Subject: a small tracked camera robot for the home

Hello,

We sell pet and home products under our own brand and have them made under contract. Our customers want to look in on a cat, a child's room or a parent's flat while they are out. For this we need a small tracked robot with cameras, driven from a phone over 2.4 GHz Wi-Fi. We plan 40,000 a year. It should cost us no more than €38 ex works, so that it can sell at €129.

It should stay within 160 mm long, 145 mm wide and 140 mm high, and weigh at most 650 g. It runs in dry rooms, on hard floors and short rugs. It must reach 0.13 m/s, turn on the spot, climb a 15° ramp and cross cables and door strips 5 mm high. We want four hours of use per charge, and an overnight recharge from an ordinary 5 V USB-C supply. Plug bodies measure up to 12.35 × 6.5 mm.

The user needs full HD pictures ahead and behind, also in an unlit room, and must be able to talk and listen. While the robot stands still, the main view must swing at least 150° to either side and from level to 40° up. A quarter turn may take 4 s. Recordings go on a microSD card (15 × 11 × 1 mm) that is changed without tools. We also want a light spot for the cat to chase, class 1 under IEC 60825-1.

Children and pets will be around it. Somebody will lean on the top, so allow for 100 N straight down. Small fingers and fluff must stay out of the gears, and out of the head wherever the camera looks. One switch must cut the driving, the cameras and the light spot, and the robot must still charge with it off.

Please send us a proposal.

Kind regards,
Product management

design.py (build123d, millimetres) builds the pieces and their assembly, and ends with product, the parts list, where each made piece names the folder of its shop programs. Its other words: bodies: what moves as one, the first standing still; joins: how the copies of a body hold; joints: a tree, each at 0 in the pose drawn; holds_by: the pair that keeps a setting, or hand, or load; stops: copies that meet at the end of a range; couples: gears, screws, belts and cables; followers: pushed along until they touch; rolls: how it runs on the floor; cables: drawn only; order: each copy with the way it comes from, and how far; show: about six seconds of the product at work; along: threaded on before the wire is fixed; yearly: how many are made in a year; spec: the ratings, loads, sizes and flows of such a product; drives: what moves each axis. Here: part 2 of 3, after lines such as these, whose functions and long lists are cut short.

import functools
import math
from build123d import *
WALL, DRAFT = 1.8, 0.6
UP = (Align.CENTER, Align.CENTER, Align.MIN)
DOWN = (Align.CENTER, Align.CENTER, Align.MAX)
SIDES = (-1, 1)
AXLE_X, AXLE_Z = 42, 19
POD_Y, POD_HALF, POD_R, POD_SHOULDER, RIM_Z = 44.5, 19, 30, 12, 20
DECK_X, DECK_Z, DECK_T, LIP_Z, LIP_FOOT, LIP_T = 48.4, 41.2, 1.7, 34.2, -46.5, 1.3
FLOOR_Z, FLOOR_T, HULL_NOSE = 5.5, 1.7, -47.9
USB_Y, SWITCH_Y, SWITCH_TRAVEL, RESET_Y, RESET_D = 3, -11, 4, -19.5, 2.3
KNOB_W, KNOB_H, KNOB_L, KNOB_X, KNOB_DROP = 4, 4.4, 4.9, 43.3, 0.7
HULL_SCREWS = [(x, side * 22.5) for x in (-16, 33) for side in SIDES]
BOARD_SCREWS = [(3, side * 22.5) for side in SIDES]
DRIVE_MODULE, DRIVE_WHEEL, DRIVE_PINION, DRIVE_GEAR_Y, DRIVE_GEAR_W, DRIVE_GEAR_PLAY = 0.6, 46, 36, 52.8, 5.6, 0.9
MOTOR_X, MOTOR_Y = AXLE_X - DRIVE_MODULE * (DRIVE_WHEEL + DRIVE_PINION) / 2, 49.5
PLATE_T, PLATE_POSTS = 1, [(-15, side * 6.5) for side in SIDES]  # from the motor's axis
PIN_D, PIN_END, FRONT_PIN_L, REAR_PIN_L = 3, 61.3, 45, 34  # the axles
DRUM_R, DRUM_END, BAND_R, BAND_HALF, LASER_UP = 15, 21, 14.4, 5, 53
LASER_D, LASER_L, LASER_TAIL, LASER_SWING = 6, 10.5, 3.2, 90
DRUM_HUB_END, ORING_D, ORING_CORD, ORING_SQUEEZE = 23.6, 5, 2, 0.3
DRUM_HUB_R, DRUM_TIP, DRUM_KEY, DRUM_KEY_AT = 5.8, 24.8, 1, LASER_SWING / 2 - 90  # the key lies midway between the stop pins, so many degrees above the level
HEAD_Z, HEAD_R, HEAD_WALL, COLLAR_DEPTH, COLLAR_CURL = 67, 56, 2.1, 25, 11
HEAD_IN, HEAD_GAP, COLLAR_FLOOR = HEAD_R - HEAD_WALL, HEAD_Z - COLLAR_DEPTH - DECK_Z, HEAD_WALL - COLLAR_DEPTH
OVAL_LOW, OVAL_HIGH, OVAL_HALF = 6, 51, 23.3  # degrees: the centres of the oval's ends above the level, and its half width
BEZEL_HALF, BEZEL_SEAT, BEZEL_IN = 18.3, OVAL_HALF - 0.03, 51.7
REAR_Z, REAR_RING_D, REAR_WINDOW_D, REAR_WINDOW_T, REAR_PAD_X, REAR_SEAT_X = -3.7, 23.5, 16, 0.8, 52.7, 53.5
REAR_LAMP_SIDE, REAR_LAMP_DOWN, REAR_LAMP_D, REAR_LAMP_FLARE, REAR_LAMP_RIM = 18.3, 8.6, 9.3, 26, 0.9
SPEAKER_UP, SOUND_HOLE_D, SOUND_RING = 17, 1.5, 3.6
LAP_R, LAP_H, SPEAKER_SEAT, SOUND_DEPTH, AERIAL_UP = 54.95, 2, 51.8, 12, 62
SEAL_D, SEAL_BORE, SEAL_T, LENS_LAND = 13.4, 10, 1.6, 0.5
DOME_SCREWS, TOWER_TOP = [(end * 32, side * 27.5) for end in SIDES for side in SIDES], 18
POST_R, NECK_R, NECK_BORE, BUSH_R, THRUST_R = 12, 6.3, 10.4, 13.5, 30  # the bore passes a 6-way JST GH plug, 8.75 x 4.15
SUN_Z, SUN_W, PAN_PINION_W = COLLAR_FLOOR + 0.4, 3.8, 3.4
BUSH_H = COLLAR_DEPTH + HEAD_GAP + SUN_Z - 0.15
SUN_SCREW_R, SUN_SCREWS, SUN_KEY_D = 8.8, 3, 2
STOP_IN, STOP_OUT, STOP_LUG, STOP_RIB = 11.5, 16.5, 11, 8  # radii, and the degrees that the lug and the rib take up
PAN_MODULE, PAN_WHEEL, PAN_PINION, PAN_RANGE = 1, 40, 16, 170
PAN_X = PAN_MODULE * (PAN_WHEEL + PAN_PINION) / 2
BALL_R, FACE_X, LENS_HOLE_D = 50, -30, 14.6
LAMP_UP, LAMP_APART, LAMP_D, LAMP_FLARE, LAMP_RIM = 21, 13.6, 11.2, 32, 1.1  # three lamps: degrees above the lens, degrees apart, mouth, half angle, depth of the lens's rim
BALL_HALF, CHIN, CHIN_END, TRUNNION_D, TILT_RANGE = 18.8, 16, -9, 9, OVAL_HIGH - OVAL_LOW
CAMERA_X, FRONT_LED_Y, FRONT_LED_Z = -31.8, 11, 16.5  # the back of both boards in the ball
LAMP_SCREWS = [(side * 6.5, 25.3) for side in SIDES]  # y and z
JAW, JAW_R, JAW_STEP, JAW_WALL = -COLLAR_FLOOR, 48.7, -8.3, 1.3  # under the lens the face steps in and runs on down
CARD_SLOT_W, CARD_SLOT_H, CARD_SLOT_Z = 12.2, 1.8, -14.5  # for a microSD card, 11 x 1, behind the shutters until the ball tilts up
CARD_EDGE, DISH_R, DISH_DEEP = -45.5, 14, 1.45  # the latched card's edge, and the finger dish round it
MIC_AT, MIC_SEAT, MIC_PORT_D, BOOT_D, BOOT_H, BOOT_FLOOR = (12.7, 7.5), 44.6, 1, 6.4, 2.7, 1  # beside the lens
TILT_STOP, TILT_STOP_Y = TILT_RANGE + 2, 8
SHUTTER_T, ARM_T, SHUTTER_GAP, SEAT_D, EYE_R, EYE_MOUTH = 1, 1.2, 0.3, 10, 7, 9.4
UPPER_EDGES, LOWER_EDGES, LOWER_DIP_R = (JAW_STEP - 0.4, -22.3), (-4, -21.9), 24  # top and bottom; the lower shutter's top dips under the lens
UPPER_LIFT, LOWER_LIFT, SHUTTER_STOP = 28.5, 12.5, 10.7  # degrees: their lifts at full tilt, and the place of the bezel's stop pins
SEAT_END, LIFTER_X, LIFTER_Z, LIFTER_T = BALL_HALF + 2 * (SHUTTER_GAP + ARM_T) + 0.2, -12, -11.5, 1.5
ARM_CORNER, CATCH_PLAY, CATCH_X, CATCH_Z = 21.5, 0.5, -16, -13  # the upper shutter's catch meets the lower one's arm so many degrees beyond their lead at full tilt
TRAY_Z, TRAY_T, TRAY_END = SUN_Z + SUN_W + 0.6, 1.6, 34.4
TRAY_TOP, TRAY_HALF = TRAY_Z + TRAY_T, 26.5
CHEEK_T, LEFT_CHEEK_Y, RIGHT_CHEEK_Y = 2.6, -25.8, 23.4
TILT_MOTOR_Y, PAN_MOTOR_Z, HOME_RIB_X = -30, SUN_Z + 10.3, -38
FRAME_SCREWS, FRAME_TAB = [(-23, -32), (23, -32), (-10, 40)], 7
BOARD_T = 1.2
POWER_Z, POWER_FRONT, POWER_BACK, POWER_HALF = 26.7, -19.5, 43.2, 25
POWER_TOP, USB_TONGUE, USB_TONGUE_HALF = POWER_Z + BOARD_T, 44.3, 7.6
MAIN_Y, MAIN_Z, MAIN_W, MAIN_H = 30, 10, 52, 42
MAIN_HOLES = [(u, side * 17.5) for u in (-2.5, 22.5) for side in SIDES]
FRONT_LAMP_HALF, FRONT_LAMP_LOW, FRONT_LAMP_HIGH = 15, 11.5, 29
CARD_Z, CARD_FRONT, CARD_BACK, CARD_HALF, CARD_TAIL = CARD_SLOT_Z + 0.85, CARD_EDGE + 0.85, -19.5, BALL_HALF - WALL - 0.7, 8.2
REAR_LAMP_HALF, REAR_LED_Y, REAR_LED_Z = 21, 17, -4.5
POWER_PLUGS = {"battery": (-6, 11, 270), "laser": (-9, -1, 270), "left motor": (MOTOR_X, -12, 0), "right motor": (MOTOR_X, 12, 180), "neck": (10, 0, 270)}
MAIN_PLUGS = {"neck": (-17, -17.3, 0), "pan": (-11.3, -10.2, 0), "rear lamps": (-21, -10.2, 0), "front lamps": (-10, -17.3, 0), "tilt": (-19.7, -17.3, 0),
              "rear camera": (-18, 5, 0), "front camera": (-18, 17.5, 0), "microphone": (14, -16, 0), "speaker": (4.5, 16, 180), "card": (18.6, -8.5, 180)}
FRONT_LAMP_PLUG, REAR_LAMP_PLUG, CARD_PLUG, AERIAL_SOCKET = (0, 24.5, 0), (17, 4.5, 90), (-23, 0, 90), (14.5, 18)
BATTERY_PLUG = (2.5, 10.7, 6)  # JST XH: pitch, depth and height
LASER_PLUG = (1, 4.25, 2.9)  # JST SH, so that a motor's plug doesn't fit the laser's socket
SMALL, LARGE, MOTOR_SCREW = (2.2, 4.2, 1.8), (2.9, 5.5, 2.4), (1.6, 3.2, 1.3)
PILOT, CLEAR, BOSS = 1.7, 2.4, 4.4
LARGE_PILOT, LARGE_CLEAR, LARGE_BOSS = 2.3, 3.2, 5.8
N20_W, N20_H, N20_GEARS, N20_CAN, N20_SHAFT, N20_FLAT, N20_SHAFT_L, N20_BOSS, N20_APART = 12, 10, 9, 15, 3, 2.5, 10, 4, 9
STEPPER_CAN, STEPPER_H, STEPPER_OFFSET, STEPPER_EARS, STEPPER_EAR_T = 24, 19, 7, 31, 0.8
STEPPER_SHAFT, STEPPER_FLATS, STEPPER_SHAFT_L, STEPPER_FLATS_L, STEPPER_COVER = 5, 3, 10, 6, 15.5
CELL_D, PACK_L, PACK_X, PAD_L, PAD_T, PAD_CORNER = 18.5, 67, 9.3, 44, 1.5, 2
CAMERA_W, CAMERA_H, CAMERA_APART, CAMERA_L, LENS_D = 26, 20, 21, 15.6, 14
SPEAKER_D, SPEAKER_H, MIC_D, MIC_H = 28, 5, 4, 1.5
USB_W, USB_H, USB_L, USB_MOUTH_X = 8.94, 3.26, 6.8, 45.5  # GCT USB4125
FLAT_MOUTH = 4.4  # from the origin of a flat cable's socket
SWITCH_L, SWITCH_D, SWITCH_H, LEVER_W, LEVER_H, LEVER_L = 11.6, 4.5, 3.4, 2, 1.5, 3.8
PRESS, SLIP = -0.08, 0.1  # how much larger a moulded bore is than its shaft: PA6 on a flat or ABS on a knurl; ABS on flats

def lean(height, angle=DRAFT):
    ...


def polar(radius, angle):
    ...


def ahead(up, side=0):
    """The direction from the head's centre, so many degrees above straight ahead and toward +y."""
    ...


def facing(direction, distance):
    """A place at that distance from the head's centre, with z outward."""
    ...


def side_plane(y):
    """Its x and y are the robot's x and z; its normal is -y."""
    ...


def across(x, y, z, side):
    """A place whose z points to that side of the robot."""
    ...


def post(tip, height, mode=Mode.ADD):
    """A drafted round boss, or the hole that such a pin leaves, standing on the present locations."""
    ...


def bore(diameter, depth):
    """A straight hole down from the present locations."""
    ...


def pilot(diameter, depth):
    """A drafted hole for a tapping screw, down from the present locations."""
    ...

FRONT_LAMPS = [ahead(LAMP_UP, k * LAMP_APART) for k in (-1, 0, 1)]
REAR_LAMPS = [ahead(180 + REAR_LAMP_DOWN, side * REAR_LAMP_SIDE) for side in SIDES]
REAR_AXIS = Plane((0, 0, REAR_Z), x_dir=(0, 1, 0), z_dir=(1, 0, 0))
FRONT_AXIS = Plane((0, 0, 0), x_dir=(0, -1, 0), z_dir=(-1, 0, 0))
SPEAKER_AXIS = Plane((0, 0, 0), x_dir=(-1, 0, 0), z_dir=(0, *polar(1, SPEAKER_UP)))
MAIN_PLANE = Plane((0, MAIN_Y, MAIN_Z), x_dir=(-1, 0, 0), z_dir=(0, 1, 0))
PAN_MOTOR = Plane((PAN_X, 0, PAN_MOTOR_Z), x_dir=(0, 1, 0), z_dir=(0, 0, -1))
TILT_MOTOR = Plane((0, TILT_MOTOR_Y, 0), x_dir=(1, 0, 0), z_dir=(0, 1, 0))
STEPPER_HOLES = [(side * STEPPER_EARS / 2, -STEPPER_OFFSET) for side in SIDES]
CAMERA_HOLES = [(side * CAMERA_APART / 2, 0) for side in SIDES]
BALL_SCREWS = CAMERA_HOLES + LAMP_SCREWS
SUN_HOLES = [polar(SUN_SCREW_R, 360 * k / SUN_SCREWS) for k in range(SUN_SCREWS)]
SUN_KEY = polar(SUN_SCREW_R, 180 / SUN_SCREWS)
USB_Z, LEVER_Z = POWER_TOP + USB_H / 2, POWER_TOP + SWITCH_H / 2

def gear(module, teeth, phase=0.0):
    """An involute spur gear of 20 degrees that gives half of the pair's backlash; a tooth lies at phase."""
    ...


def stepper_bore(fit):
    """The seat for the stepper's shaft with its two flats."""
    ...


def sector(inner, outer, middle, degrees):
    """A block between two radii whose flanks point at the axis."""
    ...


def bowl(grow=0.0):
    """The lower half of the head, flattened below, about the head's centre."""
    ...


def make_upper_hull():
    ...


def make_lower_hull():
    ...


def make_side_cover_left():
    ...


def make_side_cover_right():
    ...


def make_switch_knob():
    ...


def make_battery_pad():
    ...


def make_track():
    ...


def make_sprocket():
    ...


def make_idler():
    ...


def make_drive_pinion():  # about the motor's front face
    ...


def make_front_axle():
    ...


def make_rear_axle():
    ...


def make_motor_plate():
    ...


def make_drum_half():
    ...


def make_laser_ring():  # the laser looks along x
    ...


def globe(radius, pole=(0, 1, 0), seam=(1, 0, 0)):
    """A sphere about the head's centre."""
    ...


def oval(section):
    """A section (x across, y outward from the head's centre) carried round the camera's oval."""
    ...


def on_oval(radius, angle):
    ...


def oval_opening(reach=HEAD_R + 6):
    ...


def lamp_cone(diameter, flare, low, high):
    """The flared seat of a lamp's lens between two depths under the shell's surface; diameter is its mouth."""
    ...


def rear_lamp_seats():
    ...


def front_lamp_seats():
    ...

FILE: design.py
def make_collar():
    with BuildPart() as ring:  # round the rear lens
        with Locations(REAR_AXIS.offset(REAR_PAD_X - 1)):
            Cylinder(REAR_RING_D / 2, 6, align=UP)
        add(globe(HEAD_R + 0.3, seam=(-1, 0, 0)), mode=Mode.INTERSECT)
        split(bisect_by=Plane((REAR_PAD_X, 0, REAR_Z), z_dir=(1, 0, -lean(1))))
    with BuildPart() as collar:
        add(bowl())
        with Locations((0, 0, LAP_H)):  # lap inside the dome's rim
            Cylinder(LAP_R, LAP_H, align=DOWN)
            chamfer(collar.edges(Select.LAST).group_by(Axis.Z)[-1], 0.3)
            bore(2 * HEAD_IN, LAP_H)
        add(bowl(-HEAD_WALL), mode=Mode.SUBTRACT)
        add(oval_opening(), mode=Mode.SUBTRACT)
        add(ring.part)
        with Locations(REAR_AXIS.offset(HEAD_R + 1)):
            bore(REAR_WINDOW_D + 0.2, HEAD_R + 1 - REAR_SEAT_X)
            bore(SEAL_D + 0.2, 6)  # the lens seal goes in from outside
        add(rear_lamp_seats(), mode=Mode.SUBTRACT)
        with Locations((0, 0, COLLAR_FLOOR)):  # running bore of the pan axis
            bore(2 * BUSH_R + 0.3, 3)
        with Locations([(x, y, COLLAR_FLOOR - 0.8) for x, y in DOME_SCREWS]):  # towers for the dome's screws
            post(8.8, TOWER_TOP - COLLAR_FLOOR + 0.8)
        with Locations([(x, y, -COLLAR_DEPTH - 0.5) for x, y in DOME_SCREWS]):
            post(6, TOWER_TOP - HEAD_WALL + COLLAR_DEPTH + 0.5, Mode.SUBTRACT)
        with Locations([(x, y, TOWER_TOP) for x, y in DOME_SCREWS]):
            bore(LARGE_CLEAR, 3)
        with Locations([(x, y, COLLAR_FLOOR) for x, y in FRAME_SCREWS]):  # bosses for the frame
            post(BOSS, TRAY_Z - COLLAR_FLOOR)
            chamfer(collar.edges(Select.LAST).group_by(Axis.Z)[-1], 0.3)
        with Locations([(x, y, TRAY_Z) for x, y in FRAME_SCREWS]):
            bore(PILOT, 5.9)
        with BuildSketch(Plane.XZ.rotated((0, 0, 45))):  # a rib under the frame, open at the pinion
            Polygon((23, COLLAR_FLOOR), (24.3, COLLAR_FLOOR), (24.2, TRAY_Z), (23.1, TRAY_Z), align=None)
        revolve(axis=Axis.Z, revolution_arc=270)
        with Locations((HOME_RIB_X, 0, COLLAR_FLOOR)):  # the rib against which the ball's jaw homes
            Box(1.4, 16, lean(HOME_RIB_X + 0.7) - JAW - COLLAR_FLOOR, align=UP)
    return collar.part


def sound_holes(diameter=SOUND_HOLE_D):
    """The speaker's holes, seen from the right side."""
    with BuildSketch(side_plane(HEAD_R + 1)) as holes:
        spots = [(0, 0)] + [polar(k * SOUND_RING, 30 + 60 * j / k) for k in (1, 2, 3) for j in range(6 * k)]
        with Locations([(x, (SPEAKER_AXIS.location * Pos(x, y, math.sqrt(HEAD_R ** 2 - x * x - y * y))).position.Z) for x, y in spots]):
            Circle(diameter / 2)
    return holes.sketch


def dome_globe(radius):
    """A sphere whose pole lies in the oval and whose seam runs under the dome."""
    pole = ahead(OVAL_LOW + 10, 5)
    return globe(radius, tuple(pole), tuple(pole.cross(Vector(0, 1, 0)).normalized()))


def make_dome():
    with BuildPart() as room:
        add(dome_globe(HEAD_IN))
        with BuildSketch(Plane(SPEAKER_AXIS.origin, x_dir=(1, 0, 0), z_dir=Vector(1, 0, 0).cross(SPEAKER_AXIS.z_dir))):  # the speaker's flat seat
            cone = SPEAKER_D / 2 - 2
            Polygon((0, SPEAKER_SEAT + 1.6), (cone / 2, SPEAKER_SEAT + 1.6), (cone, SPEAKER_SEAT), (cone + 6, SPEAKER_SEAT), (cone + 6, HEAD_R), (0, HEAD_R), align=None)
        revolve(axis=Axis((0, 0, 0), SPEAKER_AXIS.z_dir), mode=Mode.SUBTRACT)
        with Locations([(x, y, HEAD_R) for x, y in DOME_SCREWS]):  # bosses
            Cone(LARGE_BOSS / 2 - 0.2, LARGE_BOSS / 2 - 0.2 + lean(HEAD_R - TOWER_TOP), HEAD_R - TOWER_TOP, align=DOWN, mode=Mode.SUBTRACT)
        z, x = polar(math.sqrt(BALL_R ** 2 - TILT_STOP_Y ** 2), TILT_STOP)
        with BuildSketch(Plane.XY.offset(z - 3)):  # two ribs that the cradle's rim meets if a hand turns the ball too far
            with Locations([(x, side * TILT_STOP_Y) for side in SIDES]):
                Rectangle(12, 1.1, align=(Align.MIN, Align.CENTER))
        extrude(amount=12, taper=-DRAFT, mode=Mode.SUBTRACT)
    with BuildPart() as dome:
        add(dome_globe(HEAD_R))
        split(bisect_by=Plane.XY)
        add(room.part, mode=Mode.SUBTRACT)
        Cylinder(LAP_R + 0.07, LAP_H + 0.2, align=UP, mode=Mode.SUBTRACT)
        add(oval_opening(), mode=Mode.SUBTRACT)
        with Locations(REAR_AXIS.offset(HEAD_R + 1)):
            bore(REAR_RING_D + 0.2, 8)
        with Locations([Location((x, y, TOWER_TOP), (180, 0, 0)) for x, y in DOME_SCREWS]):
            pilot(LARGE_PILOT, 14.5)
        extrude(sound_holes(), amount=SOUND_DEPTH, mode=Mode.SUBTRACT)
    return dome.part


def make_bezel():
    seat, shoulder = BEZEL_SEAT, on_oval(54.8, BEZEL_HALF + 1.5)
    with BuildSketch() as section:
        with BuildLine():
            Polyline(shoulder, on_oval(BEZEL_IN, BEZEL_HALF), on_oval(BEZEL_IN, BEZEL_HALF + 2), on_oval(HEAD_IN, seat), on_oval(HEAD_R, seat))
            ThreePointArc(on_oval(HEAD_R, seat), on_oval(HEAD_R + 0.2, seat - 1.7), shoulder)
        make_face()
    middle = (OVAL_LOW + OVAL_HIGH) / 2
    with BuildPart() as bezel:  # lying on its back, with the oval's middle along z
        with Locations([ahead(90 - middle + SHUTTER_STOP, side * (BEZEL_HALF + 1)) * (BEZEL_IN + 0.5) for side in SIDES]):
            Cylinder(0.7, 4, align=DOWN)  # two pins stop the lower shutter when the robot is turned over
        add(globe(BALL_R + SHUTTER_GAP), mode=Mode.SUBTRACT)
        add(Rot(0, 90 - middle, 0) * oval(section.sketch))
    return bezel.part


def lamp_lens(diameter, flare, rim):
    """A domed lens that is glued into a flared seat; its rim lies that deep under the shell's surface."""
    with BuildPart() as lens:
        add(lamp_cone(diameter - 0.06, flare, -2.1, -rim - LENS_LAND))
        extrude(lens.faces().sort_by(Axis.Z)[-1], amount=LENS_LAND)
        with BuildSketch(Plane.XZ):
            with BuildLine():
                foot = 0.36 * diameter
                Polyline((0, 0.2), (0, -rim), (foot, -rim))
                TangentArc((0, 0.2), (foot, -rim), tangent=(1, 0))
            make_face()
        revolve(axis=Axis.Z)
    return lens.part


def make_front_lamp_lens():
    return lamp_lens(LAMP_D, LAMP_FLARE, LAMP_RIM)


def make_rear_lamp_lens():
    return lamp_lens(REAR_LAMP_D, REAR_LAMP_FLARE, REAR_LAMP_RIM)


def make_rear_window():
    with BuildPart() as window:
        Cylinder(REAR_WINDOW_D / 2, REAR_WINDOW_T, align=UP)
    return window.part


def make_lens_seal():
    with BuildPart() as seal:
        Cylinder(SEAL_D / 2, SEAL_T, align=UP)
        Cylinder(SEAL_BORE / 2, SEAL_T, align=UP, mode=Mode.SUBTRACT)
    return seal.part


def make_microphone_boot():
    with BuildPart() as boot:
        Cylinder(BOOT_D / 2, BOOT_H, align=UP)
        with Locations((0, 0, BOOT_H)):
            bore(MIC_D - 0.2, BOOT_H - BOOT_FLOOR)
            bore(MIC_PORT_D + 0.6, BOOT_H)
    return boot.part


# ---------------------------------------------------------------- pan axis

def make_pan_bush():
    with BuildPart() as bush:
        Cylinder(THRUST_R, HEAD_GAP, align=UP)
        Cylinder(BUSH_R, BUSH_H, align=UP)
        chamfer(bush.edges().group_by(Axis.Z)[-1], 0.3)
        with Locations((0, 0, BUSH_H)):
            bore(2 * POST_R + 0.3, BUSH_H)
    return bush.part


def make_pan_gear():
    rim = PAN_MODULE * PAN_WHEEL / 2 - 3
    with BuildPart() as sun:
        extrude(gear(PAN_MODULE, PAN_WHEEL), amount=SUN_W, dir=(0, 0, 1))
        with Locations((0, 0, SUN_W)):
            bore(2 * rim, SUN_W - WALL)
        extrude(Plane.XY.offset(WALL) * sector(STOP_IN, rim + 0.5, 0, STOP_RIB), amount=SUN_W - WALL, dir=(0, 0, 1))  # the rib that the frame's lug meets from either side
        Cylinder(NECK_R, 1.5, align=DOWN)
        with Locations(SUN_KEY):  # a key pin: the gear and its rib fit the journal one way only
            Cylinder(SUN_KEY_D / 2, 2, align=DOWN)
        chamfer(sun.edges().group_by(Axis.Z)[0], 0.3)
        with Locations((0, 0, WALL)):
            bore(NECK_BORE, 5)
            with Locations(*SUN_HOLES):
                bore(CLEAR, WALL)
    return sun.part


def make_pan_pinion():  # about the stepper's face
    low, high = STEPPER_SHAFT_L - STEPPER_FLATS_L, STEPPER_SHAFT_L
    with BuildPart() as pinion:
        extrude(Plane.XY.offset(high - PAN_PINION_W) * gear(PAN_MODULE, PAN_PINION, 180 / PAN_PINION), amount=PAN_PINION_W, dir=(0, 0, 1))
        with Locations((0, 0, high - WALL)):
            bore(PAN_MODULE * PAN_PINION - 5.4, PAN_PINION_W)
        with Locations((0, 0, low)):
            Cone(STEPPER_SHAFT / 2 + 1.3, STEPPER_SHAFT / 2 + 1.4, high - low, align=UP)
        extrude(Plane.XY.offset(low) * stepper_bore(PRESS), amount=high - low, mode=Mode.SUBTRACT)
        with Locations((0, 0, low)):
            Cone(STEPPER_SHAFT / 2 + 0.3, STEPPER_FLATS / 2 - 0.2, 0.6, align=UP, mode=Mode.SUBTRACT)
    return pinion.part


# ---------------------------------------------------------------- head frame

def on_plane(plane, spots):
    return [plane.from_local_coords(spot) for spot in spots]


def make_head_frame():
    top, pillar = Plane.XY.offset(TRAY_TOP), REAR_Z + 3
    with BuildPart() as frame:
        with BuildSketch(Plane.XY.offset(TRAY_Z)):
            Rectangle(TRAY_END, 2 * BALL_HALF + 1, align=(Align.MIN, Align.CENTER))
            with Locations((0, LEFT_CHEEK_Y - CHEEK_T / 2)):
                Rectangle(2 * TRAY_HALF, RIGHT_CHEEK_Y - LEFT_CHEEK_Y + CHEEK_T, align=(Align.CENTER, Align.MIN))
            for x, y in FRAME_SCREWS:
                SlotCenterPoint((x, y - math.copysign(9, y)), (x, y), FRAME_TAB)
            with Locations(*FRAME_SCREWS):
                Circle(CLEAR / 2, mode=Mode.SUBTRACT)
            Circle(NECK_R, mode=Mode.SUBTRACT)
            with Locations((PAN_X, 0)):
                SlotOverall(20, 12, mode=Mode.SUBTRACT)
        extrude(amount=TRAY_T)
        extrude(Plane.XY.offset(TRAY_Z) * sector(STOP_IN, STOP_OUT, 180, STOP_LUG), amount=SUN_W - WALL + 0.2, dir=(0, 0, -1))  # stop lug of the pan axis
        with Locations([(x, y, TRAY_Z) for x, y in FRAME_SCREWS[1:]]):  # two sockets locate it on the collar's bosses
            Cylinder(FRAME_TAB / 2, 1.2, align=DOWN)
            bore(BOSS + 0.2, 1.2)
        with BuildSketch(top):  # a screen between the cradle's chin and the neck harness
            with Locations((CHIN_END + 1.5, 0)):
                Rectangle(1.4, 17)
        extrude(amount=12.5, taper=DRAFT)
        with BuildSketch(top):  # left cheek: a saddle for the trunnion, bosses for the tilt motor
            with Locations((0, LEFT_CHEEK_Y)):
                Rectangle(52, CHEEK_T)
        extrude(amount=STEPPER_OFFSET + 3.5 - TRAY_TOP, taper=DRAFT)
        with BuildSketch(side_plane(LEFT_CHEEK_Y + 3)):
            Circle(TRUNNION_D / 2 + 0.12)
            Polygon((-TRUNNION_D / 2 - 0.12, 0), (TRUNNION_D / 2 + 0.12, 0), (TRUNNION_D / 2 + 1, 12), (-TRUNNION_D / 2 - 1, 12), align=None)
        extrude(amount=6, mode=Mode.SUBTRACT)
        with Locations(TILT_MOTOR), Locations(*STEPPER_HOLES):
            Cylinder(LARGE_BOSS / 2, LEFT_CHEEK_Y - TILT_MOTOR_Y, align=UP)
            Cylinder(LARGE_PILOT / 2, 7, align=UP, mode=Mode.SUBTRACT)
        with BuildSketch(top):  # right cheek: a bore for the trunnion, bosses for the main board
            with Locations((-9.5, RIGHT_CHEEK_Y)):
                Rectangle(33, CHEEK_T)
        extrude(amount=MAIN_Z + MAIN_H / 2 - TRAY_TOP, taper=DRAFT)
        x, y = FRAME_SCREWS[-1]
        with BuildSketch(top):  # gusset
            with Locations((x, RIGHT_CHEEK_Y)):
                Rectangle(1.9, 6.5, align=(Align.CENTER, Align.MIN))
        extrude(amount=30, taper=DRAFT)
        with Locations(across(0, RIGHT_CHEEK_Y + 2, 0, 1)):
            bore(TRUNNION_D + 0.24, 4)
        with Locations(MAIN_PLANE), Locations(*MAIN_HOLES):
            Cone(BOSS / 2 + lean(MAIN_Y - RIGHT_CHEEK_Y), BOSS / 2, MAIN_Y - RIGHT_CHEEK_Y, align=DOWN)
            bore(PILOT, MAIN_Y - RIGHT_CHEEK_Y)
        for spot in on_plane(PAN_MOTOR, STEPPER_HOLES):  # bosses for the pan motor
            with Locations((spot.X, spot.Y, TRAY_TOP)):
                post(LARGE_BOSS, PAN_MOTOR_Z - TRAY_TOP)
            with Locations(spot):
                bore(LARGE_PILOT, 7)
        with BuildSketch(top):  # pillars for the rear camera
            with Locations([(TRAY_END, y) for y, _ in CAMERA_HOLES]):
                SlotOverall(2 * BOSS + 0.4, BOSS + 0.1)
        extrude(amount=pillar - TRAY_TOP, taper=DRAFT)
        split(bisect_by=Plane.YZ.offset(TRAY_END), keep=Keep.BOTTOM)
        with Locations([(TRAY_END - BOSS / 2, y, TRAY_Z) for y, _ in CAMERA_HOLES]):
            post(2, REAR_Z - BOSS / 2 - TRAY_Z, Mode.SUBTRACT)
        with Locations(REAR_AXIS.offset(TRAY_END)), Locations(*CAMERA_HOLES):
            bore(PILOT, 6)
    return frame.part


# ---------------------------------------------------------------- camera ball

@functools.cache
def ball(inset=0.0, chin=CHIN, radius=BALL_R):
    """The front half of the ball between its flat sides and above its chin, drafted toward the lens."""
    with BuildPart() as body:
        with BuildSketch(FRONT_AXIS):
            with Locations((0, inset - chin)):
                RectangleRounded(2 * (BALL_HALF - inset), 2 * BALL_R, 2.5 - inset, align=(Align.CENTER, Align.MIN))
        extrude(amount=BALL_R + 1, taper=DRAFT)
        add(globe(radius - inset), mode=Mode.INTERSECT)
    return body.part


def face_form(walls=0.0):
    """The ball with its stepped jaw, less that share of the camera face's walls."""
    with BuildPart() as form:
        add(ball(walls * WALL, JAW))
        split(bisect_by=Plane.XY.offset(JAW_STEP + walls * JAW_WALL))
        add(ball(walls * WALL, JAW, JAW_R + walls * (WALL - JAW_WALL)))
    return form.part


def finger_dish(more=0.0):
    """The ball that scoops the dish round the card's slot."""
    with BuildPart() as dish:
        with Locations(ahead(math.degrees(math.asin(CARD_SLOT_Z / JAW_R))) * (JAW_R - DISH_DEEP + DISH_R)):
            Sphere(DISH_R + more, rotation=(0, 0, 180))
    return dish.part


def make_camera_face():
    boards, seat = -CAMERA_X + BOARD_T, FRONT_AXIS.offset(MIC_SEAT)
    with BuildPart() as room:
        add(face_form(1))
        add(finger_dish(1.1), mode=Mode.SUBTRACT)
        with Locations(FRONT_AXIS.offset(boards)), Locations(*BALL_SCREWS):  # bosses
            Cone(BOSS / 2, BOSS / 2 + lean(20), 20, align=UP, mode=Mode.SUBTRACT)
        with Locations(seat.offset(-BOOT_H)), Locations(MIC_AT):  # the microphone's socket
            Cone(BOOT_D / 2 + 1, BOOT_D / 2 + 1 + lean(8), 8, align=UP, mode=Mode.SUBTRACT)
        with BuildSketch(FRONT_AXIS.offset(-FACE_X)):  # two rails on each wall for the card board
            with Locations([(side * CARD_HALF, CARD_Z + BOARD_T / 2 + end * (BOARD_T / 2 + 0.7)) for side in SIDES for end in SIDES]):
                Rectangle(2.6, 1)
        extrude(amount=15, dir=(-1, 0, 0), taper=-DRAFT, mode=Mode.SUBTRACT)
    with BuildPart() as face:
        add(face_form())
        add([room.part, finger_dish()], mode=Mode.SUBTRACT)
        split(bisect_by=FRONT_AXIS.offset(0.1 - FACE_X))
        with Locations(FRONT_AXIS.offset(BALL_R + 1)):
            bore(LENS_HOLE_D, 5)
            with Locations(MIC_AT):  # sound port
                bore(MIC_PORT_D, BALL_R + 1 - MIC_SEAT)
        with Locations(seat), Locations(MIC_AT):
            bore(BOOT_D - 0.1, BOOT_H)
        with BuildSketch(FRONT_AXIS.offset(BALL_R)):
            with Locations((0, CARD_SLOT_Z)):
                RectangleRounded(CARD_SLOT_W, CARD_SLOT_H, 0.5)
        extrude(amount=-7, mode=Mode.SUBTRACT)
        add(front_lamp_seats(), mode=Mode.SUBTRACT)
        for spots, depth in ((CAMERA_HOLES, 12), (LAMP_SCREWS, 6.5)):
            with Locations(FRONT_AXIS.offset(boards)), Locations([Location((y, z, 0), (180, 0, 0)) for y, z in spots]):
                pilot(PILOT, depth)
    return face.part


TRUNNION_ENDS = (TILT_MOTOR_Y + 1.9, RIGHT_CHEEK_Y + 0.9)


def trunnion_bores():
    """The left trunnion takes the tilt motor's shaft; the right one is cored."""
    flats = STEPPER_SHAFT_L - STEPPER_FLATS_L
    with BuildPart() as bores:
        extrude(TILT_MOTOR * stepper_bore(SLIP), amount=STEPPER_SHAFT_L + 1.5)
        with Locations(TILT_MOTOR):
            Cylinder(STEPPER_SHAFT / 2 + 0.15, flats + 0.3, align=UP)
        with Locations(across(0, TRUNNION_ENDS[1] + 1, 0, 1)):
            Cylinder(TRUNNION_D / 2 - WALL, 7, align=DOWN)
    return bores.part


def chin_notch():
    """The chin ends short of the neck harness."""
    with BuildSketch(Plane.XY.offset(WALL + 1 - CHIN)) as notch:
        Polygon((CHIN_END, -12), (1, -13), (1, 13), (CHIN_END, 12), align=None)
    return notch.sketch


def card_window():
    """The way through the cradle's bulkhead and chin for the card board's tail, its plug and its socket."""
    with BuildSketch(FRONT_AXIS.offset(-CAMERA_X)) as window:
        with Locations((0, CARD_Z + 7)):
            Rectangle(2 * CARD_TAIL + 1.2, CHIN, align=(Align.CENTER, Align.MAX))
    return window.sketch


def make_cradle():
    bulkhead, wall = FRONT_AXIS.offset(-FACE_X), BALL_HALF - WALL
    with BuildPart() as room:
        add(ball(WALL))
        split(bisect_by=bulkhead.offset(-WALL), keep=Keep.BOTTOM)
    with BuildPart() as cradle:
        add(ball())
        split(bisect_by=bulkhead, keep=Keep.BOTTOM)
        add(room.part, mode=Mode.SUBTRACT)
        extrude(chin_notch(), amount=-WALL - 2, dir=(0, 0, 1), mode=Mode.SUBTRACT)
        with BuildSketch(bulkhead):  # ribs that locate the face
            with Locations([(side * (wall - 1.05), z) for side in SIDES for z in (-4, 16)]):
                Rectangle(1.2, 9)
            with Locations(*BALL_SCREWS):
                Circle(BOSS / 2)
        extrude(amount=FACE_X - CAMERA_X)
        with BuildSketch(FRONT_AXIS.offset(-CAMERA_X)):  # screw holes, and windows for the flat cable and the plugs of the lamps and the microphone
            with Locations(*BALL_SCREWS):
                Circle(CLEAR / 2)
            RectangleRounded(14.5, 16, 1)
            with Locations(FRONT_LAMP_PLUG[:2]):
                RectangleRounded(7, 6.5, 1)
            with Locations((wall - 3.2, MIC_AT[1] - 1.5)):
                RectangleRounded(4.8, 6, 0.5)
        extrude(amount=-5, mode=Mode.SUBTRACT)
        extrude(card_window(), amount=-5, mode=Mode.SUBTRACT)
        with BuildSketch(FRONT_AXIS):  # a lug on each side lifts the shutters' arms
            with Locations([(side * (SEAT_END + wall + 0.2) / 2, LIFTER_Z + lean(LIFTER_X)) for side in SIDES]):
                Rectangle(SEAT_END - wall - 0.6, LIFTER_T, align=(Align.CENTER, Align.MAX))
        extrude(amount=-LIFTER_X, taper=DRAFT)
        for side, end in zip(SIDES, TRUNNION_ENDS):  # trunnions, with a seat for the shutters' eyes
            for diameter, reach in ((SEAT_D, SEAT_END), (TRUNNION_D, abs(end))):
                with Locations(across(0, reach, 0, side)):
                    Cylinder(diameter / 2, reach - wall - 0.05, align=DOWN)
            chamfer(cradle.edges().group_by(Axis.Y)[0 if side < 0 else -1], 0.4)
        add(trunnion_bores(), mode=Mode.SUBTRACT)
    return cradle.part


@functools.cache
def slab(half):
    """All that lies between two planes which are drafted toward the lens."""
    with BuildPart() as room:
        with BuildSketch():
            Trapezoid(2 * (half + lean(2 * HEAD_R)), 4 * HEAD_R, 90 - DRAFT, rotation=90)
        extrude(amount=2 * HEAD_R, both=True)
    return room.part


def shutter_inside(layer):
    """The radius and the half width inside the first or the second shutter."""
    return JAW_R + SHUTTER_GAP + layer * (SHUTTER_T + SHUTTER_GAP), BALL_HALF + SHUTTER_GAP + layer * (ARM_T + SHUTTER_GAP)


def arm_edge(lift):
    """The ball's lug meets a shutter's arm so many degrees under the level."""
    return math.degrees(math.atan(LIFTER_Z / LIFTER_X)) - (TILT_RANGE - lift)


def shutter(layer, top, bottom, lift):
    """A band of a sphere between two arms. Their open eyes spring over the cradle's seats, and their feet rest on the frame's tray."""
    radius, half = shutter_inside(layer)
    meets = arm_edge(lift)
    with BuildPart() as room:
        add(slab(half))
        add(globe(radius), mode=Mode.INTERSECT)
    with BuildPart() as leaf:
        with BuildSketch(side_plane(0)):
            Polygon((0, 0), polar(EYE_R, 105), (6 - radius, top), (-HEAD_R, top), (-HEAD_R, bottom), (-38, bottom), (-TRAY_HALF - 1, TRAY_TOP), (3.5 - TRAY_HALF, TRAY_TOP),
                    polar(ARM_CORNER, 180 + meets), align=None)
            Circle(EYE_R)
            Circle(SEAT_D / 2 + 0.12, mode=Mode.SUBTRACT)
            jaw = [(0, EYE_MOUTH / 2), (3, EYE_MOUTH / 2), (EYE_R, EYE_R)]
            Polygon(*[(x, -z) for x, z in jaw], *jaw[::-1], align=None, mode=Mode.SUBTRACT)
        extrude(amount=HEAD_R / 2, both=True)
        add(slab(half + ARM_T), mode=Mode.INTERSECT)
        add(globe(radius + SHUTTER_T), mode=Mode.INTERSECT)
        add(room.part, mode=Mode.SUBTRACT)
    return leaf.part


def make_upper_shutter():
    inside, outside = shutter_inside(0)[1], shutter_inside(1)[1] + ARM_T
    edge = 180 + arm_edge(UPPER_LIFT) + CATCH_PLAY
    web = [(CATCH_X, CATCH_Z), (CATCH_X, CATCH_Z + 5), (CATCH_X - 5.5, CATCH_Z + 5), (CATCH_X - 5.5, CATCH_Z)]
    block = [(CATCH_X, CATCH_Z), (CATCH_X, CATCH_X * math.tan(math.radians(edge))), polar(ARM_CORNER - 0.3, edge), (CATCH_X - 2.2, CATCH_Z)]
    with BuildPart() as catch:  # a web on each arm, and a block that reaches out under the lower shutter's arm
        for outline, reach in ((web, inside + ARM_T), (block, outside)):
            with BuildSketch(side_plane(0)):
                Polygon(*outline, align=None)
            extrude(amount=HEAD_R / 2, both=True)
            add(slab(reach), mode=Mode.INTERSECT)
        add(slab(inside), mode=Mode.SUBTRACT)
    with BuildPart() as leaf:
        add(shutter(0, *UPPER_EDGES, UPPER_LIFT))
        add(catch.part)
    return leaf.part


def make_lower_shutter():
    with BuildPart() as leaf:
        add(shutter(1, *LOWER_EDGES, LOWER_LIFT))
        with Locations(FRONT_AXIS.offset(HEAD_R)), Locations((0, JAW_STEP + LOWER_DIP_R)):
            bore(2 * LOWER_DIP_R, HEAD_R - JAW_R + 1.5)
    return leaf.part


# ---------------------------------------------------------------- bare boards

def bare_board(outline, holes):
    with BuildPart() as board:
        with BuildSketch() as shape:
            Polygon(*outline, align=None)
            fillet(shape.vertices(), 1)
            for hole in holes:
                with Locations(hole):
                    Circle(CLEAR / 2, mode=Mode.SUBTRACT)
        extrude(amount=BOARD_T, dir=(0, 0, 1))
    return board.part


def make_power_board():
    edge = [(POWER_FRONT, POWER_HALF), (MOTOR_X - 6, POWER_HALF), (MOTOR_X - 6, POWER_HALF - 5), (MOTOR_X + 6, POWER_HALF - 5), (MOTOR_X + 6, POWER_HALF), (POWER_BACK, POWER_HALF)]
    tongue = [(POWER_BACK, USB_Y - USB_TONGUE_HALF), (USB_TONGUE, USB_Y - USB_TONGUE_HALF + 1.6), (USB_TONGUE, USB_Y + USB_TONGUE_HALF - 1.6), (POWER_BACK, USB_Y + USB_TONGUE_HALF)]
    return bare_board([(x, -y) for x, y in edge] + tongue + edge[::-1], HULL_SCREWS + BOARD_SCREWS)


def make_main_board():
    u, v = MAIN_W / 2, MAIN_H / 2
    return bare_board([(-u, -v), (u, -v), (u, v), (-u, v)], MAIN_HOLES)


def make_front_lamp_board():
    return bare_board([(-FRONT_LAMP_HALF, FRONT_LAMP_LOW), (FRONT_LAMP_HALF, FRONT_LAMP_LOW), (FRONT_LAMP_HALF, FRONT_LAMP_HIGH), (-FRONT_LAMP_HALF, FRONT_LAMP_HIGH)], LAMP_SCREWS)


def make_card_board():  # notched behind the finger dish; its shoulders lie against the cradle's bulkhead
    edge = [(CARD_FRONT + 2.2, 5.3), (CARD_FRONT, 5.3), (CARD_FRONT, 8.4), (CARD_FRONT + 4.2, CARD_HALF), (FACE_X - 0.2, CARD_HALF), (FACE_X - 0.2, CARD_TAIL), (CARD_BACK, CARD_TAIL)]
    return bare_board([(x, -y) for x, y in edge] + edge[::-1], [])


def make_rear_lamp_board():
    u, v, notch = REAR_LAMP_HALF, CAMERA_H / 2, 7.2
    return bare_board([(-u, -v), (u, -v), (u, v), (notch, v), (notch, -4.5), (-notch, -4.5), (-notch, v), (-u, v)], CAMERA_HOLES)


# ---------------------------------------------------------------- bought parts

def make_screw(size, length, pointed=True):
    thread, head, height = size
    tip = [(0.1 * thread, -length), (thread / 2, 0.8 * thread - length)] if pointed else [(0.38 * thread, -length), (thread / 2, 0.2 - length)]
    with BuildPart() as screw:
        with BuildSketch(Plane.XZ):
            Polygon((0, -length), *tip, (thread / 2, 0), (head / 2, 0), (head / 2, 0.55 * height), (head / 3, height), (0, height), align=None)
        revolve(axis=Axis.Z)
        with Locations((0, 0, height)):
            for turn in (0, 90):
                Box(0.55 * head, 0.13 * head, 0.55 * height, rotation=(0, 0, turn), align=DOWN, mode=Mode.SUBTRACT)
    return screw.part


def make_friction_ring():
    with BuildPart() as ring:
        Torus((ORING_D + ORING_CORD) / 2, ORING_CORD / 2)
    return ring.part


def make_track_motor():
    with BuildPart() as motor:
        Box(N20_W, N20_H, 1.5, align=DOWN)  # the gearbox's plates, posts and a middle gear
        with Locations((0, 0, 1 - N20_GEARS)):
            Box(N20_W, N20_H, 1, align=DOWN)
        with Locations([(side * (N20_W / 2 - 1.1), side * (1.1 - N20_H / 2), -0.5) for side in SIDES]):
            Cylinder(1, N20_GEARS - 1, align=DOWN)
        with Locations((-1.8, -1.8, 0.8 - N20_GEARS)):
            Cylinder(2.9, 3.2, align=UP)
        Cylinder(N20_BOSS / 2, 0.8, align=UP)
        Cylinder(N20_SHAFT / 2 + 0.03, 4, mode=Mode.SUBTRACT)
        with Locations([(side * N20_APART / 2, 0) for side in SIDES]):
            bore(MOTOR_SCREW[0], 2)
        with BuildSketch(Plane.XY.offset(-N20_GEARS)):
            Circle(N20_W / 2)
            Rectangle(N20_W + 1, N20_H, mode=Mode.INTERSECT)
        extrude(amount=-N20_CAN)
        with Locations((0, 0, -N20_GEARS - N20_CAN)):
            Cylinder(2.5, 1, align=DOWN)
            with Locations((-4, 0), (4, 0)):
                Box(0.4, 1.8, 3, align=DOWN)  # terminals
    return motor.part


def make_track_motor_shaft():
    with BuildPart() as shaft:
        with Locations((0, 0, -4.5)):
            Cylinder(N20_SHAFT / 2, N20_SHAFT_L + 4.5, align=UP)
            Cylinder(3.6, 2.8, align=UP)  # the last gear
        with Locations((0, N20_FLAT - N20_SHAFT / 2, 1)):
            Box(N20_SHAFT, N20_SHAFT, N20_SHAFT_L, align=(Align.CENTER, Align.MIN, Align.MIN), mode=Mode.SUBTRACT)
    return shaft.part


def make_stepper():
    with BuildPart() as motor:
        with Locations((0, -STEPPER_OFFSET)):
            Cylinder(STEPPER_CAN / 2, STEPPER_H, align=DOWN)
        fillet(motor.edges().group_by(Axis.Z)[0], 0.8)
        with BuildSketch():
            with Locations((0, -STEPPER_OFFSET)):
                SlotOverall(STEPPER_EARS + 6.5, 6.5)
        extrude(amount=-STEPPER_EAR_T)
        with Locations((0, -STEPPER_OFFSET - STEPPER_COVER, -1.5)):  # the cover over the leads
            Box(13, 6, STEPPER_H - 2.5, align=(Align.CENTER, Align.MIN, Align.MAX))
        Cylinder(4.4, 1.5, align=UP)
        with Locations(*STEPPER_HOLES):
            bore(LARGE_CLEAR, STEPPER_EAR_T)
        Cylinder(STEPPER_SHAFT / 2 + 0.05, 12, mode=Mode.SUBTRACT)
    return motor.part


def make_stepper_shaft():
    with BuildPart() as shaft:
        with Locations((0, 0, STEPPER_SHAFT_L)):
            Cylinder(STEPPER_SHAFT / 2, STEPPER_SHAFT_L + 5.5, align=DOWN)
            with Locations([(0, side * (STEPPER_FLATS + STEPPER_SHAFT) / 2) for side in SIDES]):
                Box(STEPPER_SHAFT, STEPPER_SHAFT, STEPPER_FLATS_L, align=DOWN, mode=Mode.SUBTRACT)
    return shaft.part


def make_battery():
    with BuildPart() as pack:  # two 18650 cells side by side in a sleeve, the protection strip in the valley between them
        with BuildSketch(Plane.YZ):
            SlotOverall(2 * CELL_D, CELL_D)
        extrude(amount=PACK_L / 2, both=True)
        fillet(pack.edges().group_by(Axis.X)[0] + pack.edges().group_by(Axis.X)[-1], 1)
    return pack.part


def make_camera():
    with BuildPart() as camera:
        with BuildSketch():  # sensor board
            RectangleRounded(CAMERA_W, CAMERA_H, 1)
            with Locations(*CAMERA_HOLES):
                Circle(CLEAR / 2, mode=Mode.SUBTRACT)
        extrude(amount=BOARD_T)
        Box(13, 5, 1.4, align=DOWN)  # flat cable's socket
        with Locations((0, 0, BOARD_T)):
            Box(14, 14, 6, align=UP)  # holder with the infrared filter
            Cylinder(6, CAMERA_L, align=UP)  # M12 x 0.5 lens
        with Locations((0, 0, BOARD_T + CAMERA_L)):
            Cylinder(LENS_D / 2, 4, align=DOWN)
            Cone(3.8, 4.8, 1.2, align=DOWN, mode=Mode.SUBTRACT)
    return camera.part


def make_camera_glass():
    with BuildPart() as glass:
        with BuildSketch(Plane.XZ):
            with BuildLine():
                low = BOARD_T + CAMERA_L - 1.2
                Polyline((0, low + 1), (0, low), (3.7, low))
                TangentArc((0, low + 1), (3.7, low), tangent=(1, 0))
            make_face()
        revolve(axis=Axis.Z)
    return glass.part


def make_speaker():
    rim = SPEAKER_D / 2
    with BuildPart() as speaker:
        with BuildSketch(Plane.XZ):  # magnet, basket, gasket, cone and dome
            Polygon((0, -SPEAKER_H), (6.75, -SPEAKER_H), (6.75, -3.1), (11.4, -3.1), (11.7, -1.1), (rim, -1.1), (rim, 0), (rim - 2, 0), (rim - 2, -0.5), (9.5, -0.5), (4.8, -1.8), (2.4, -0.9), (0, -0.6), align=None)
        revolve(axis=Axis.Z)
        with Locations((0, 9, -3.1)):
            Box(5, 3.6, 0.6, align=DOWN)  # terminals
    return speaker.part

def make_microphone():
    with BuildPart() as capsule:  # its sound port looks through the boot and the camera face; its two pads are on the back
        Cylinder(MIC_D / 2, MIC_H, align=UP)
        with Locations((0, -0.8, MIC_H), (0, 0.8, MIC_H)):
            Cylinder(0.5, 0.2, align=UP)
    return capsule.part


def make_laser():
    with BuildPart() as laser:
        Cylinder(LASER_D / 2, LASER_L, align=UP)
        with Locations((0, 0, LASER_L)):
            bore(2, 1)
    return laser.part


def make_aerial():
    with BuildPart() as aerial:  # a printed foil that follows the dome
        add(globe(HEAD_IN - 0.03, seam=(-1, 0, 0)))
        add(globe(HEAD_IN - 0.33, seam=(-1, 0, 0)), mode=Mode.SUBTRACT)
        with Locations((HEAD_IN, 0, 0)):
            Box(10, 30, 9, mode=Mode.INTERSECT)
    return aerial.part


def make_usb_socket():  # USB-C receptacle, its mouth toward -y
    with BuildPart() as socket:
        with BuildSketch(Plane.XZ.offset(USB_L / 2)):
            with Locations((0, USB_H / 2)):
                RectangleRounded(USB_W, USB_H, 1.2)
        extrude(amount=-USB_L)
        with BuildSketch(Plane.XZ.offset(USB_L / 2)):
            with Locations((0, USB_H / 2)):
                RectangleRounded(8.34, 2.56, 1)
                Rectangle(6.69, 0.7, mode=Mode.SUBTRACT)
        extrude(amount=-6.2, mode=Mode.SUBTRACT)  # the depth that a USB-C plug enters
    return socket.part


def make_switch():  # its lever points to -y
    with BuildPart() as body:
        Box(SWITCH_L, SWITCH_D, SWITCH_H, align=UP)
        with Locations((0, -SWITCH_D / 2, SWITCH_H / 2)):
            Box(LEVER_W + SWITCH_TRAVEL + 0.1, 2.2, LEVER_H + 0.1, mode=Mode.SUBTRACT)
    return body.part


def make_switch_lever():
    with BuildPart() as lever:
        with Locations((SWITCH_TRAVEL / 2, 1.05 - SWITCH_D / 2, SWITCH_H / 2)):
            Box(LEVER_W, LEVER_L + 1.05, LEVER_H, align=(Align.CENTER, Align.MAX, Align.CENTER))
    return lever.part


def make_side_plug(ways, pitch=1.25, depth=4.1, height=4.25, ends=3.6, latch=True):
    """A keyed plug in its socket, whose mouth looks along the board toward -y."""
    width = pitch * (ways - 1)
    with BuildPart() as plug:
        Box(width + ends * pitch, depth, height, align=UP)
        with Locations((0, -depth / 2, 0.5)):
            Box(width + 2 * pitch, 2.4, height - 1.2, align=(Align.CENTER, Align.MAX, Align.MIN))
        if latch:
            with Locations((0, -depth / 2, height - 0.7)):
                Box(2, 2, 0.7, align=(Align.CENTER, Align.MAX, Align.MIN))
    return plug.part


def make_top_plug(ways, pitch=1.25):
    """A keyed plug in its socket, whose mouth looks up from the board."""
    width = pitch * (ways - 1)
    with BuildPart() as plug:
        Box(width + 4.5, 4.25, 4.05, align=UP)
        with Locations((0, 0.3)):
            Box(width + 2.5, 2.9, 6.4, align=UP)
        with Locations((0, -1.5)):
            Box(2, 0.9, 6, align=UP)  # latch
    return plug.part


def make_flat_socket():
    with BuildPart() as socket:  # Hirose FH12, its mouth toward -y
        with Locations((0, -FLAT_MOUTH)):
            Box(12.1, 5.6, 2, align=(Align.CENTER, Align.MIN, Align.MIN))
        with Locations((0, -FLAT_MOUTH, 0.7)):
            Box(8.6, 4, 0.4, mode=Mode.SUBTRACT)
    return socket.part


# ---------------------------------------------------------------- where things stand

HEAD = Pos(0, 0, HEAD_Z)
POWER, MAIN = Pos(0, 0, POWER_Z), HEAD * MAIN_PLANE.location
FRONT_STACK, REAR_STACK = HEAD * FRONT_AXIS.offset(-CAMERA_X).location, HEAD * REAR_AXIS.offset(TRAY_END).location
DRUM = Plane((-AXLE_X, 0, AXLE_Z), x_dir=ahead(LASER_UP), z_dir=(0, 1, 0)).location
USB_AT, SWITCH_AT = (USB_MOUTH_X - USB_L / 2, USB_Y, 90), (POWER_BACK - SWITCH_D / 2, SWITCH_Y, 90)
CARD = HEAD * Pos(0, 0, CARD_Z)
AERIAL = HEAD * Rot(0, -AERIAL_UP, 0)
FLIP = Rot(180, 0, 0)
BOOT = HEAD * FRONT_AXIS.offset(MIC_SEAT).location * Pos(MIC_AT) * FLIP


def on_top(board, x, y, turn):
    return board * Pos(x, y, BOARD_T) * Rot(0, 0, turn)


def underneath(board, x, y, turn):
    return board * Pos(x, y) * Rot(0, 0, turn) * Rot(0, 180, 0)


def motor_place(side):
    return across(MOTOR_X, MOTOR_Y, AXLE_Z, side) * Rot(0, 0, 90)


if __name__ == "__main__":
    track, sprocket, idler, pinion, plate = make_track(), make_sprocket(), make_idler(), make_drive_pinion(), make_motor_plate()
    n20, n20_shaft, stepper, stepper_shaft = make_track_motor(), make_track_motor_shaft(), make_stepper(), make_stepper_shaft()
    front_pin, rear_pin, drum_half, friction_ring = make_front_axle(), make_rear_axle(), make_drum_half(), make_friction_ring()
    camera, glass, front_lens, rear_lens = make_camera(), make_camera_glass(), make_front_lamp_lens(), make_rear_lamp_lens()
    short, long, motor_screw = make_screw(SMALL, 7), make_screw(SMALL, 9.5), make_screw(MOTOR_SCREW, 2.5, pointed=False)
    stepper_screw, dome_screw = make_screw(LARGE, 6.5), make_screw(LARGE, 9.5)
    side_plug, top_plug, stepper_plug, flat_socket = make_side_plug(2), make_top_plug(2), make_top_plug(5), make_flat_socket()
    steppers = [HEAD * PAN_MOTOR.location, HEAD * TILT_MOTOR.location]
    cameras = [FRONT_STACK, REAR_STACK * Pos(0, 0, BOARD_T)]
    assembly = Compound(children=[
        make_lower_hull(),  # Lower hull-1
        make_upper_hull(),  # Upper hull-1
        make_side_cover_left(),  # Side cover left-1
        make_side_cover_right(),  # Side cover right-1
        *[across(0, POD_Y, AXLE_Z, side) * track for side in SIDES],  # Track
        *[across(AXLE_X, POD_Y, AXLE_Z, side) * sprocket for side in SIDES],  # Sprocket
        *[across(-AXLE_X, POD_Y, AXLE_Z, side) * idler for side in SIDES],  # Idler
        *[across(-AXLE_X, PIN_END - FRONT_PIN_L, AXLE_Z, side) * front_pin for side in SIDES],  # Front axle
        *[across(AXLE_X, PIN_END - REAR_PIN_L, AXLE_Z, side) * rear_pin for side in SIDES],  # Rear axle
        *[motor_place(side) * n20 for side in SIDES],  # Track motor
        *[motor_place(side) * n20_shaft for side in SIDES],  # Track motor shaft
        *[motor_place(side) * pinion for side in SIDES],  # Drive pinion
        *[across(MOTOR_X, MOTOR_Y, AXLE_Z, side) * plate for side in SIDES],  # Motor plate
        *[motor_place(side) * Pos(end * N20_APART / 2, 0, PLATE_T) * motor_screw for side in SIDES for end in SIDES],  # Motor screw
        *[across(MOTOR_X, MOTOR_Y, AXLE_Z, side) * Pos(x, y, PLATE_T) * short for side in SIDES for x, y in PLATE_POSTS],  # Plate screw
        *[Plane((-AXLE_X, 0, AXLE_Z), x_dir=ahead(DRUM_KEY_AT), z_dir=(0, side, 0)).location * drum_half for side in SIDES],  # Drum half
        DRUM * make_laser_ring(),  # Laser ring-1
        DRUM * Plane.YZ.offset(LASER_TAIL).location * make_laser(),  # Laser-1
        *[across(-AXLE_X, DRUM_HUB_END + (ORING_CORD - ORING_SQUEEZE) / 2, AXLE_Z, side) * friction_ring for side in SIDES],  # Friction ring
        Pos(PACK_X, 0, FLOOR_Z + FLOOR_T + CELL_D / 2) * make_battery(),  # Battery-1
        Pos(PACK_X, 0, FLOOR_Z + FLOOR_T + CELL_D) * make_battery_pad(),  # Battery pad-1
        POWER * make_power_board(),  # Power board-1
        on_top(POWER, *USB_AT) * make_usb_socket(),  # USB socket-1
        on_top(POWER, *SWITCH_AT) * make_switch(),  # Switch-1
        on_top(POWER, *SWITCH_AT) * make_switch_lever(),  # Switch lever-1
        Plane((KNOB_X, SWITCH_Y + SWITCH_TRAVEL / 2, LEVER_Z), x_dir=(0, 1, 0), z_dir=(1, 0, 0)).location * make_switch_knob(),  # Switch knob-1
        on_top(POWER, *POWER_PLUGS["battery"]) * make_side_plug(3, *BATTERY_PLUG),  # Battery plug-1
        on_top(POWER, *POWER_PLUGS["neck"]) * make_side_plug(6),  # Lower neck plug-1
        *[on_top(POWER, *POWER_PLUGS[name]) * side_plug for name in ("left motor", "right motor")],  # Side plug
        on_top(POWER, *POWER_PLUGS["laser"]) * make_side_plug(2, *LASER_PLUG, ends=3, latch=False),  # Laser plug-1
        *[Pos(x, y, POWER_TOP) * short for x, y in BOARD_SCREWS],  # Power board screw
        *[Pos(x, y, POWER_Z - WALL) * FLIP * long for x, y in HULL_SCREWS],  # Hull screw
        Pos(0, 0, DECK_Z) * make_pan_bush(),  # Pan bush-1
        HEAD * Pos(0, 0, SUN_Z) * make_pan_gear(),  # Pan gear-1
        *[HEAD * Pos(x, y, SUN_Z + WALL) * short for x, y in SUN_HOLES],  # Pan gear screw
        HEAD * make_collar(),  # Collar-1
        HEAD * make_dome(),  # Dome-1
        HEAD * Rot(0, (OVAL_LOW + OVAL_HIGH) / 2 - 90, 0) * make_bezel(),  # Bezel-1
        *[HEAD * Pos(x, y, TOWER_TOP - HEAD_WALL) * FLIP * dome_screw for x, y in DOME_SCREWS],  # Dome screw
        HEAD * SPEAKER_AXIS.offset(SPEAKER_SEAT).location * make_speaker(),  # Speaker-1
        AERIAL * make_aerial(),  # Aerial-1
        HEAD * REAR_AXIS.offset(REAR_SEAT_X).location * make_rear_window(),  # Rear window-1
        *[HEAD * facing(way, HEAD_R) * rear_lens for way in REAR_LAMPS],  # Rear lamp lens
        HEAD * make_head_frame(),  # Head frame-1
        *[HEAD * Pos(x, y, TRAY_TOP) * short for x, y in FRAME_SCREWS],  # Frame screw
        *[place * stepper for place in steppers],  # Stepper
        *[place * stepper_shaft for place in steppers],  # Stepper shaft
        *[place * Pos(x, y, -STEPPER_EAR_T) * FLIP * stepper_screw for place in steppers for x, y in STEPPER_HOLES],  # Stepper screw
        steppers[0] * make_pan_pinion(),  # Pan pinion-1
        MAIN * make_main_board(),  # Main board-1
        *[on_top(MAIN, x, y, 0) * short for x, y in MAIN_HOLES],  # Main board screw
        on_top(MAIN, *MAIN_PLUGS["neck"]) * make_top_plug(6),  # Upper neck plug-1
        *[underneath(MAIN, *MAIN_PLUGS[name]) * stepper_plug for name in ("pan", "tilt")],  # Stepper plug
        *[underneath(MAIN, *MAIN_PLUGS[name]) * flat_socket for name in ("front camera", "rear camera")],  # Flat cable socket
        *[underneath(MAIN, *MAIN_PLUGS[name]) * top_plug for name in ("front lamps", "rear lamps")],  # Top plug
        *[on_top(MAIN, *MAIN_PLUGS[name]) * side_plug for name in ("microphone", "speaker")],  # Side plug
        underneath(FRONT_STACK, *FRONT_LAMP_PLUG) * top_plug,  # Top plug-3
        underneath(REAR_STACK, *REAR_LAMP_PLUG) * top_plug,  # Top plug-4
        *[place * camera for place in cameras],  # Camera
        *[place * glass for place in cameras],  # Camera glass
        cameras[1] * Pos(0, 0, BOARD_T + CAMERA_L) * make_lens_seal(),  # Lens seal-1
        REAR_STACK * make_rear_lamp_board(),  # Rear lamp board-1
        *[on_top(cameras[1], x, y, 0) * short for x, y in CAMERA_HOLES],  # Rear camera screw
        HEAD * make_cradle(),  # Cradle-1
        HEAD * make_camera_face(),  # Camera face-1
        HEAD * make_upper_shutter(),  # Upper shutter-1
        HEAD * make_lower_shutter(),  # Lower shutter-1
        BOOT * make_microphone_boot(),  # Microphone boot-1
        BOOT * Pos(0, 0, BOOT_FLOOR) * make_microphone(),  # Microphone-1
        *[HEAD * facing(way, BALL_R) * front_lens for way in FRONT_LAMPS],  # Front lamp lens
        FRONT_STACK * make_front_lamp_board(),  # Front lamp board-1
        CARD * make_card_board(),  # Card board-1
        *[place * make_side_plug(6) for place in (on_top(CARD, *CARD_PLUG), on_top(MAIN, *MAIN_PLUGS["card"]))],  # Card plug
        *[FRONT_STACK * Pos(x, y, CAMERA_X - FACE_X - WALL) * FLIP * long for x, y in BALL_SCREWS],  # Cradle screw
    ])


# ---------------------------------------------------------------- the product

def copies(name, *numbers):
    return [f"{name}-{k}" for k in numbers or (1,)]


def made(name, material, finish, **more):
    return {name: {"folder": name.lower().replace(" ", "_"), "material": material, "finish": finish, **more}}


def bought(name, what, material, finish, grams, **more):
    return {name: {"bought": what, "material": material, "finish": finish, "grams": grams, **more}}


def put(names, way, travel):
    return {"put": names, "from": list(way), "travel": travel}


def at(body, place, point, way):
    """A cable's point and direction, given in a piece's own coordinates."""
    start = (place * Pos(*point)).position
    return [body, list(start), list((place * Pos(Vector(point) + Vector(way))).position - start)]


def via(body, point, way):
    return at(body, HEAD if body in ("head", "ball") else Pos(), point, way)


def cable(d, colour, *through):
    return {"d": d, "finish": f"{colour} plastic", "through": list(through)}


def into_side_plug(body, place, aside, depth=4.1, height=4.25):
    return at(body, place, (aside, -depth / 2 - 2.4, height / 2), (0, 1, 0))


def into_top_plug(name, aside=0.0, face=underneath):
    return at("head", face(MAIN, *MAIN_PLUGS[name]), (aside, 0.3, 6.4), (0, 0, -1))


def into_flat_socket(name):
    return at("head", underneath(MAIN, *MAIN_PLUGS[name]), (0, -FLAT_MOUTH, 0.7), (0, 1, 0))


def track_steps(k, side):
    out = (0, side, 0)
    return [put(copies("Rear axle", k), out, 15), put(copies("Front axle", k), out, 25),
            put(copies("Sprocket", k) + copies("Idler", k), out, 35),
            {"group": f"motor {k}", "steps": [
                {"put": copies("Track motor", k) + copies("Track motor shaft", k)},
                put(copies("Motor plate", k), out, 15),
                put(copies("Motor screw", 2 * k - 1, 2 * k), out, 12)]},
            put([f"@motor {k}"], out, 35),
            put(copies("Plate screw", 2 * k - 1, 2 * k), out, 15),
            put(copies("Drive pinion", k), out, 12),
            {"put": copies("Track", k), "in_place": "wound"},  # a closed band, stretched over both wheels from the side; it is drawn at its free length
            put(copies("Side cover " + ("left" if side < 0 else "right")), out, 22)]


WHITE, GLOSS, MATT = "#f1f0ec plastic", "#0b0b0d plastic", "#1d1d1f plastic"
N20, STEPPER = "micro metal gear motor N20, 3 V, 100 rpm", "small geared stepper 24BYJ48, 5 V, 1:64, can 24 mm, shaft 5 mm"
CAMERA = "camera module 2 MP 1080p, MIPI, 3.3 V, M12 lens 107 degrees, switched infrared filter"
SWITCH = "slide switch SPDT, surface mount, right angle, 4 mm travel, 0.3 A"
N20_TORQUE, N20_STALL, N20_RPM, STEPPER_TORQUE, STEPPER_RPM, MESH = 0.03, 0.12, 100, 0.03, 12, 0.95  # N m, and a spur stage's efficiency
N20_STALL_AMPS, MOTOR_LIMIT_AMPS = 0.6, 0.45  # the driver holds a motor's current at 0.15 V over its shunt
DRIVE_RATIO, PAN_RATIO = DRIVE_WHEEL / DRIVE_PINION, PAN_WHEEL / PAN_PINION
TRACKS = list(zip((1, 2), SIDES, ("left", "right")))
ABOVE, BELOW, BEHIND, BEFORE, LEFT, RIGHT = (0, 0, 1), (0, 0, -1), (1, 0, 0), (-1, 0, 0), (0, -1, 0), (0, 1, 0)
PAIR = ((0.6, "red"), (-0.6, "black"))  # two wires side by side
FIVE = ((-2, "blue"), (-1, "pink"), (0, "yellow"), (1, "orange"), (2, "red"))  # a stepper's leads
POWER_PARTS = ["USB socket-1", "Switch-1", "Battery plug-1", "Lower neck plug-1", *copies("Side plug", 1, 2), "Laser plug-1"]
MAIN_UNDER = [*copies("Stepper plug", 1, 2), *copies("Flat cable socket", 1, 2), *copies("Top plug", 1, 2)]
MAIN_OVER = ["Upper neck plug-1", *copies("Side plug", 3, 4), "Card plug-2"]

product = {
    "name": "Tracked home camera robot",
    "yearly": 40000,
    "pieces": {
        **made("Lower hull", "ABS", WHITE), **made("Upper hull", "ABS", WHITE),
        **made("Side cover left", "ABS", WHITE), **made("Side cover right", "ABS", WHITE),
        **made("Track", "rubber NR", "black rubber"),
        **made("Sprocket", "acetal (POM)", MATT), **made("Idler", "acetal (POM)", MATT), **made("Drive pinion", "PA6", "#e8e2cc plastic"),
        **made("Motor plate", "galvanised steel DX51D", "zinc steel"),
        **made("Front axle", "stainless steel 304", "stainless steel"), **made("Rear axle", "stainless steel 304", "stainless steel"),
        **made("Drum half", "ABS", WHITE), **made("Laser ring", "ABS", "#8d8b8c plastic"), **made("Switch knob", "ABS", "#d5d4d0 plastic"),
        **made("Battery pad", "foam", "black foam"), **made("Lens seal", "foam", "black foam"),
        **made("Pan bush", "acetal (POM)", "#e8e2cc plastic"), **made("Pan gear", "acetal (POM)", "#e8e2cc plastic"), **made("Pan pinion", "PA6", "#e8e2cc plastic"),
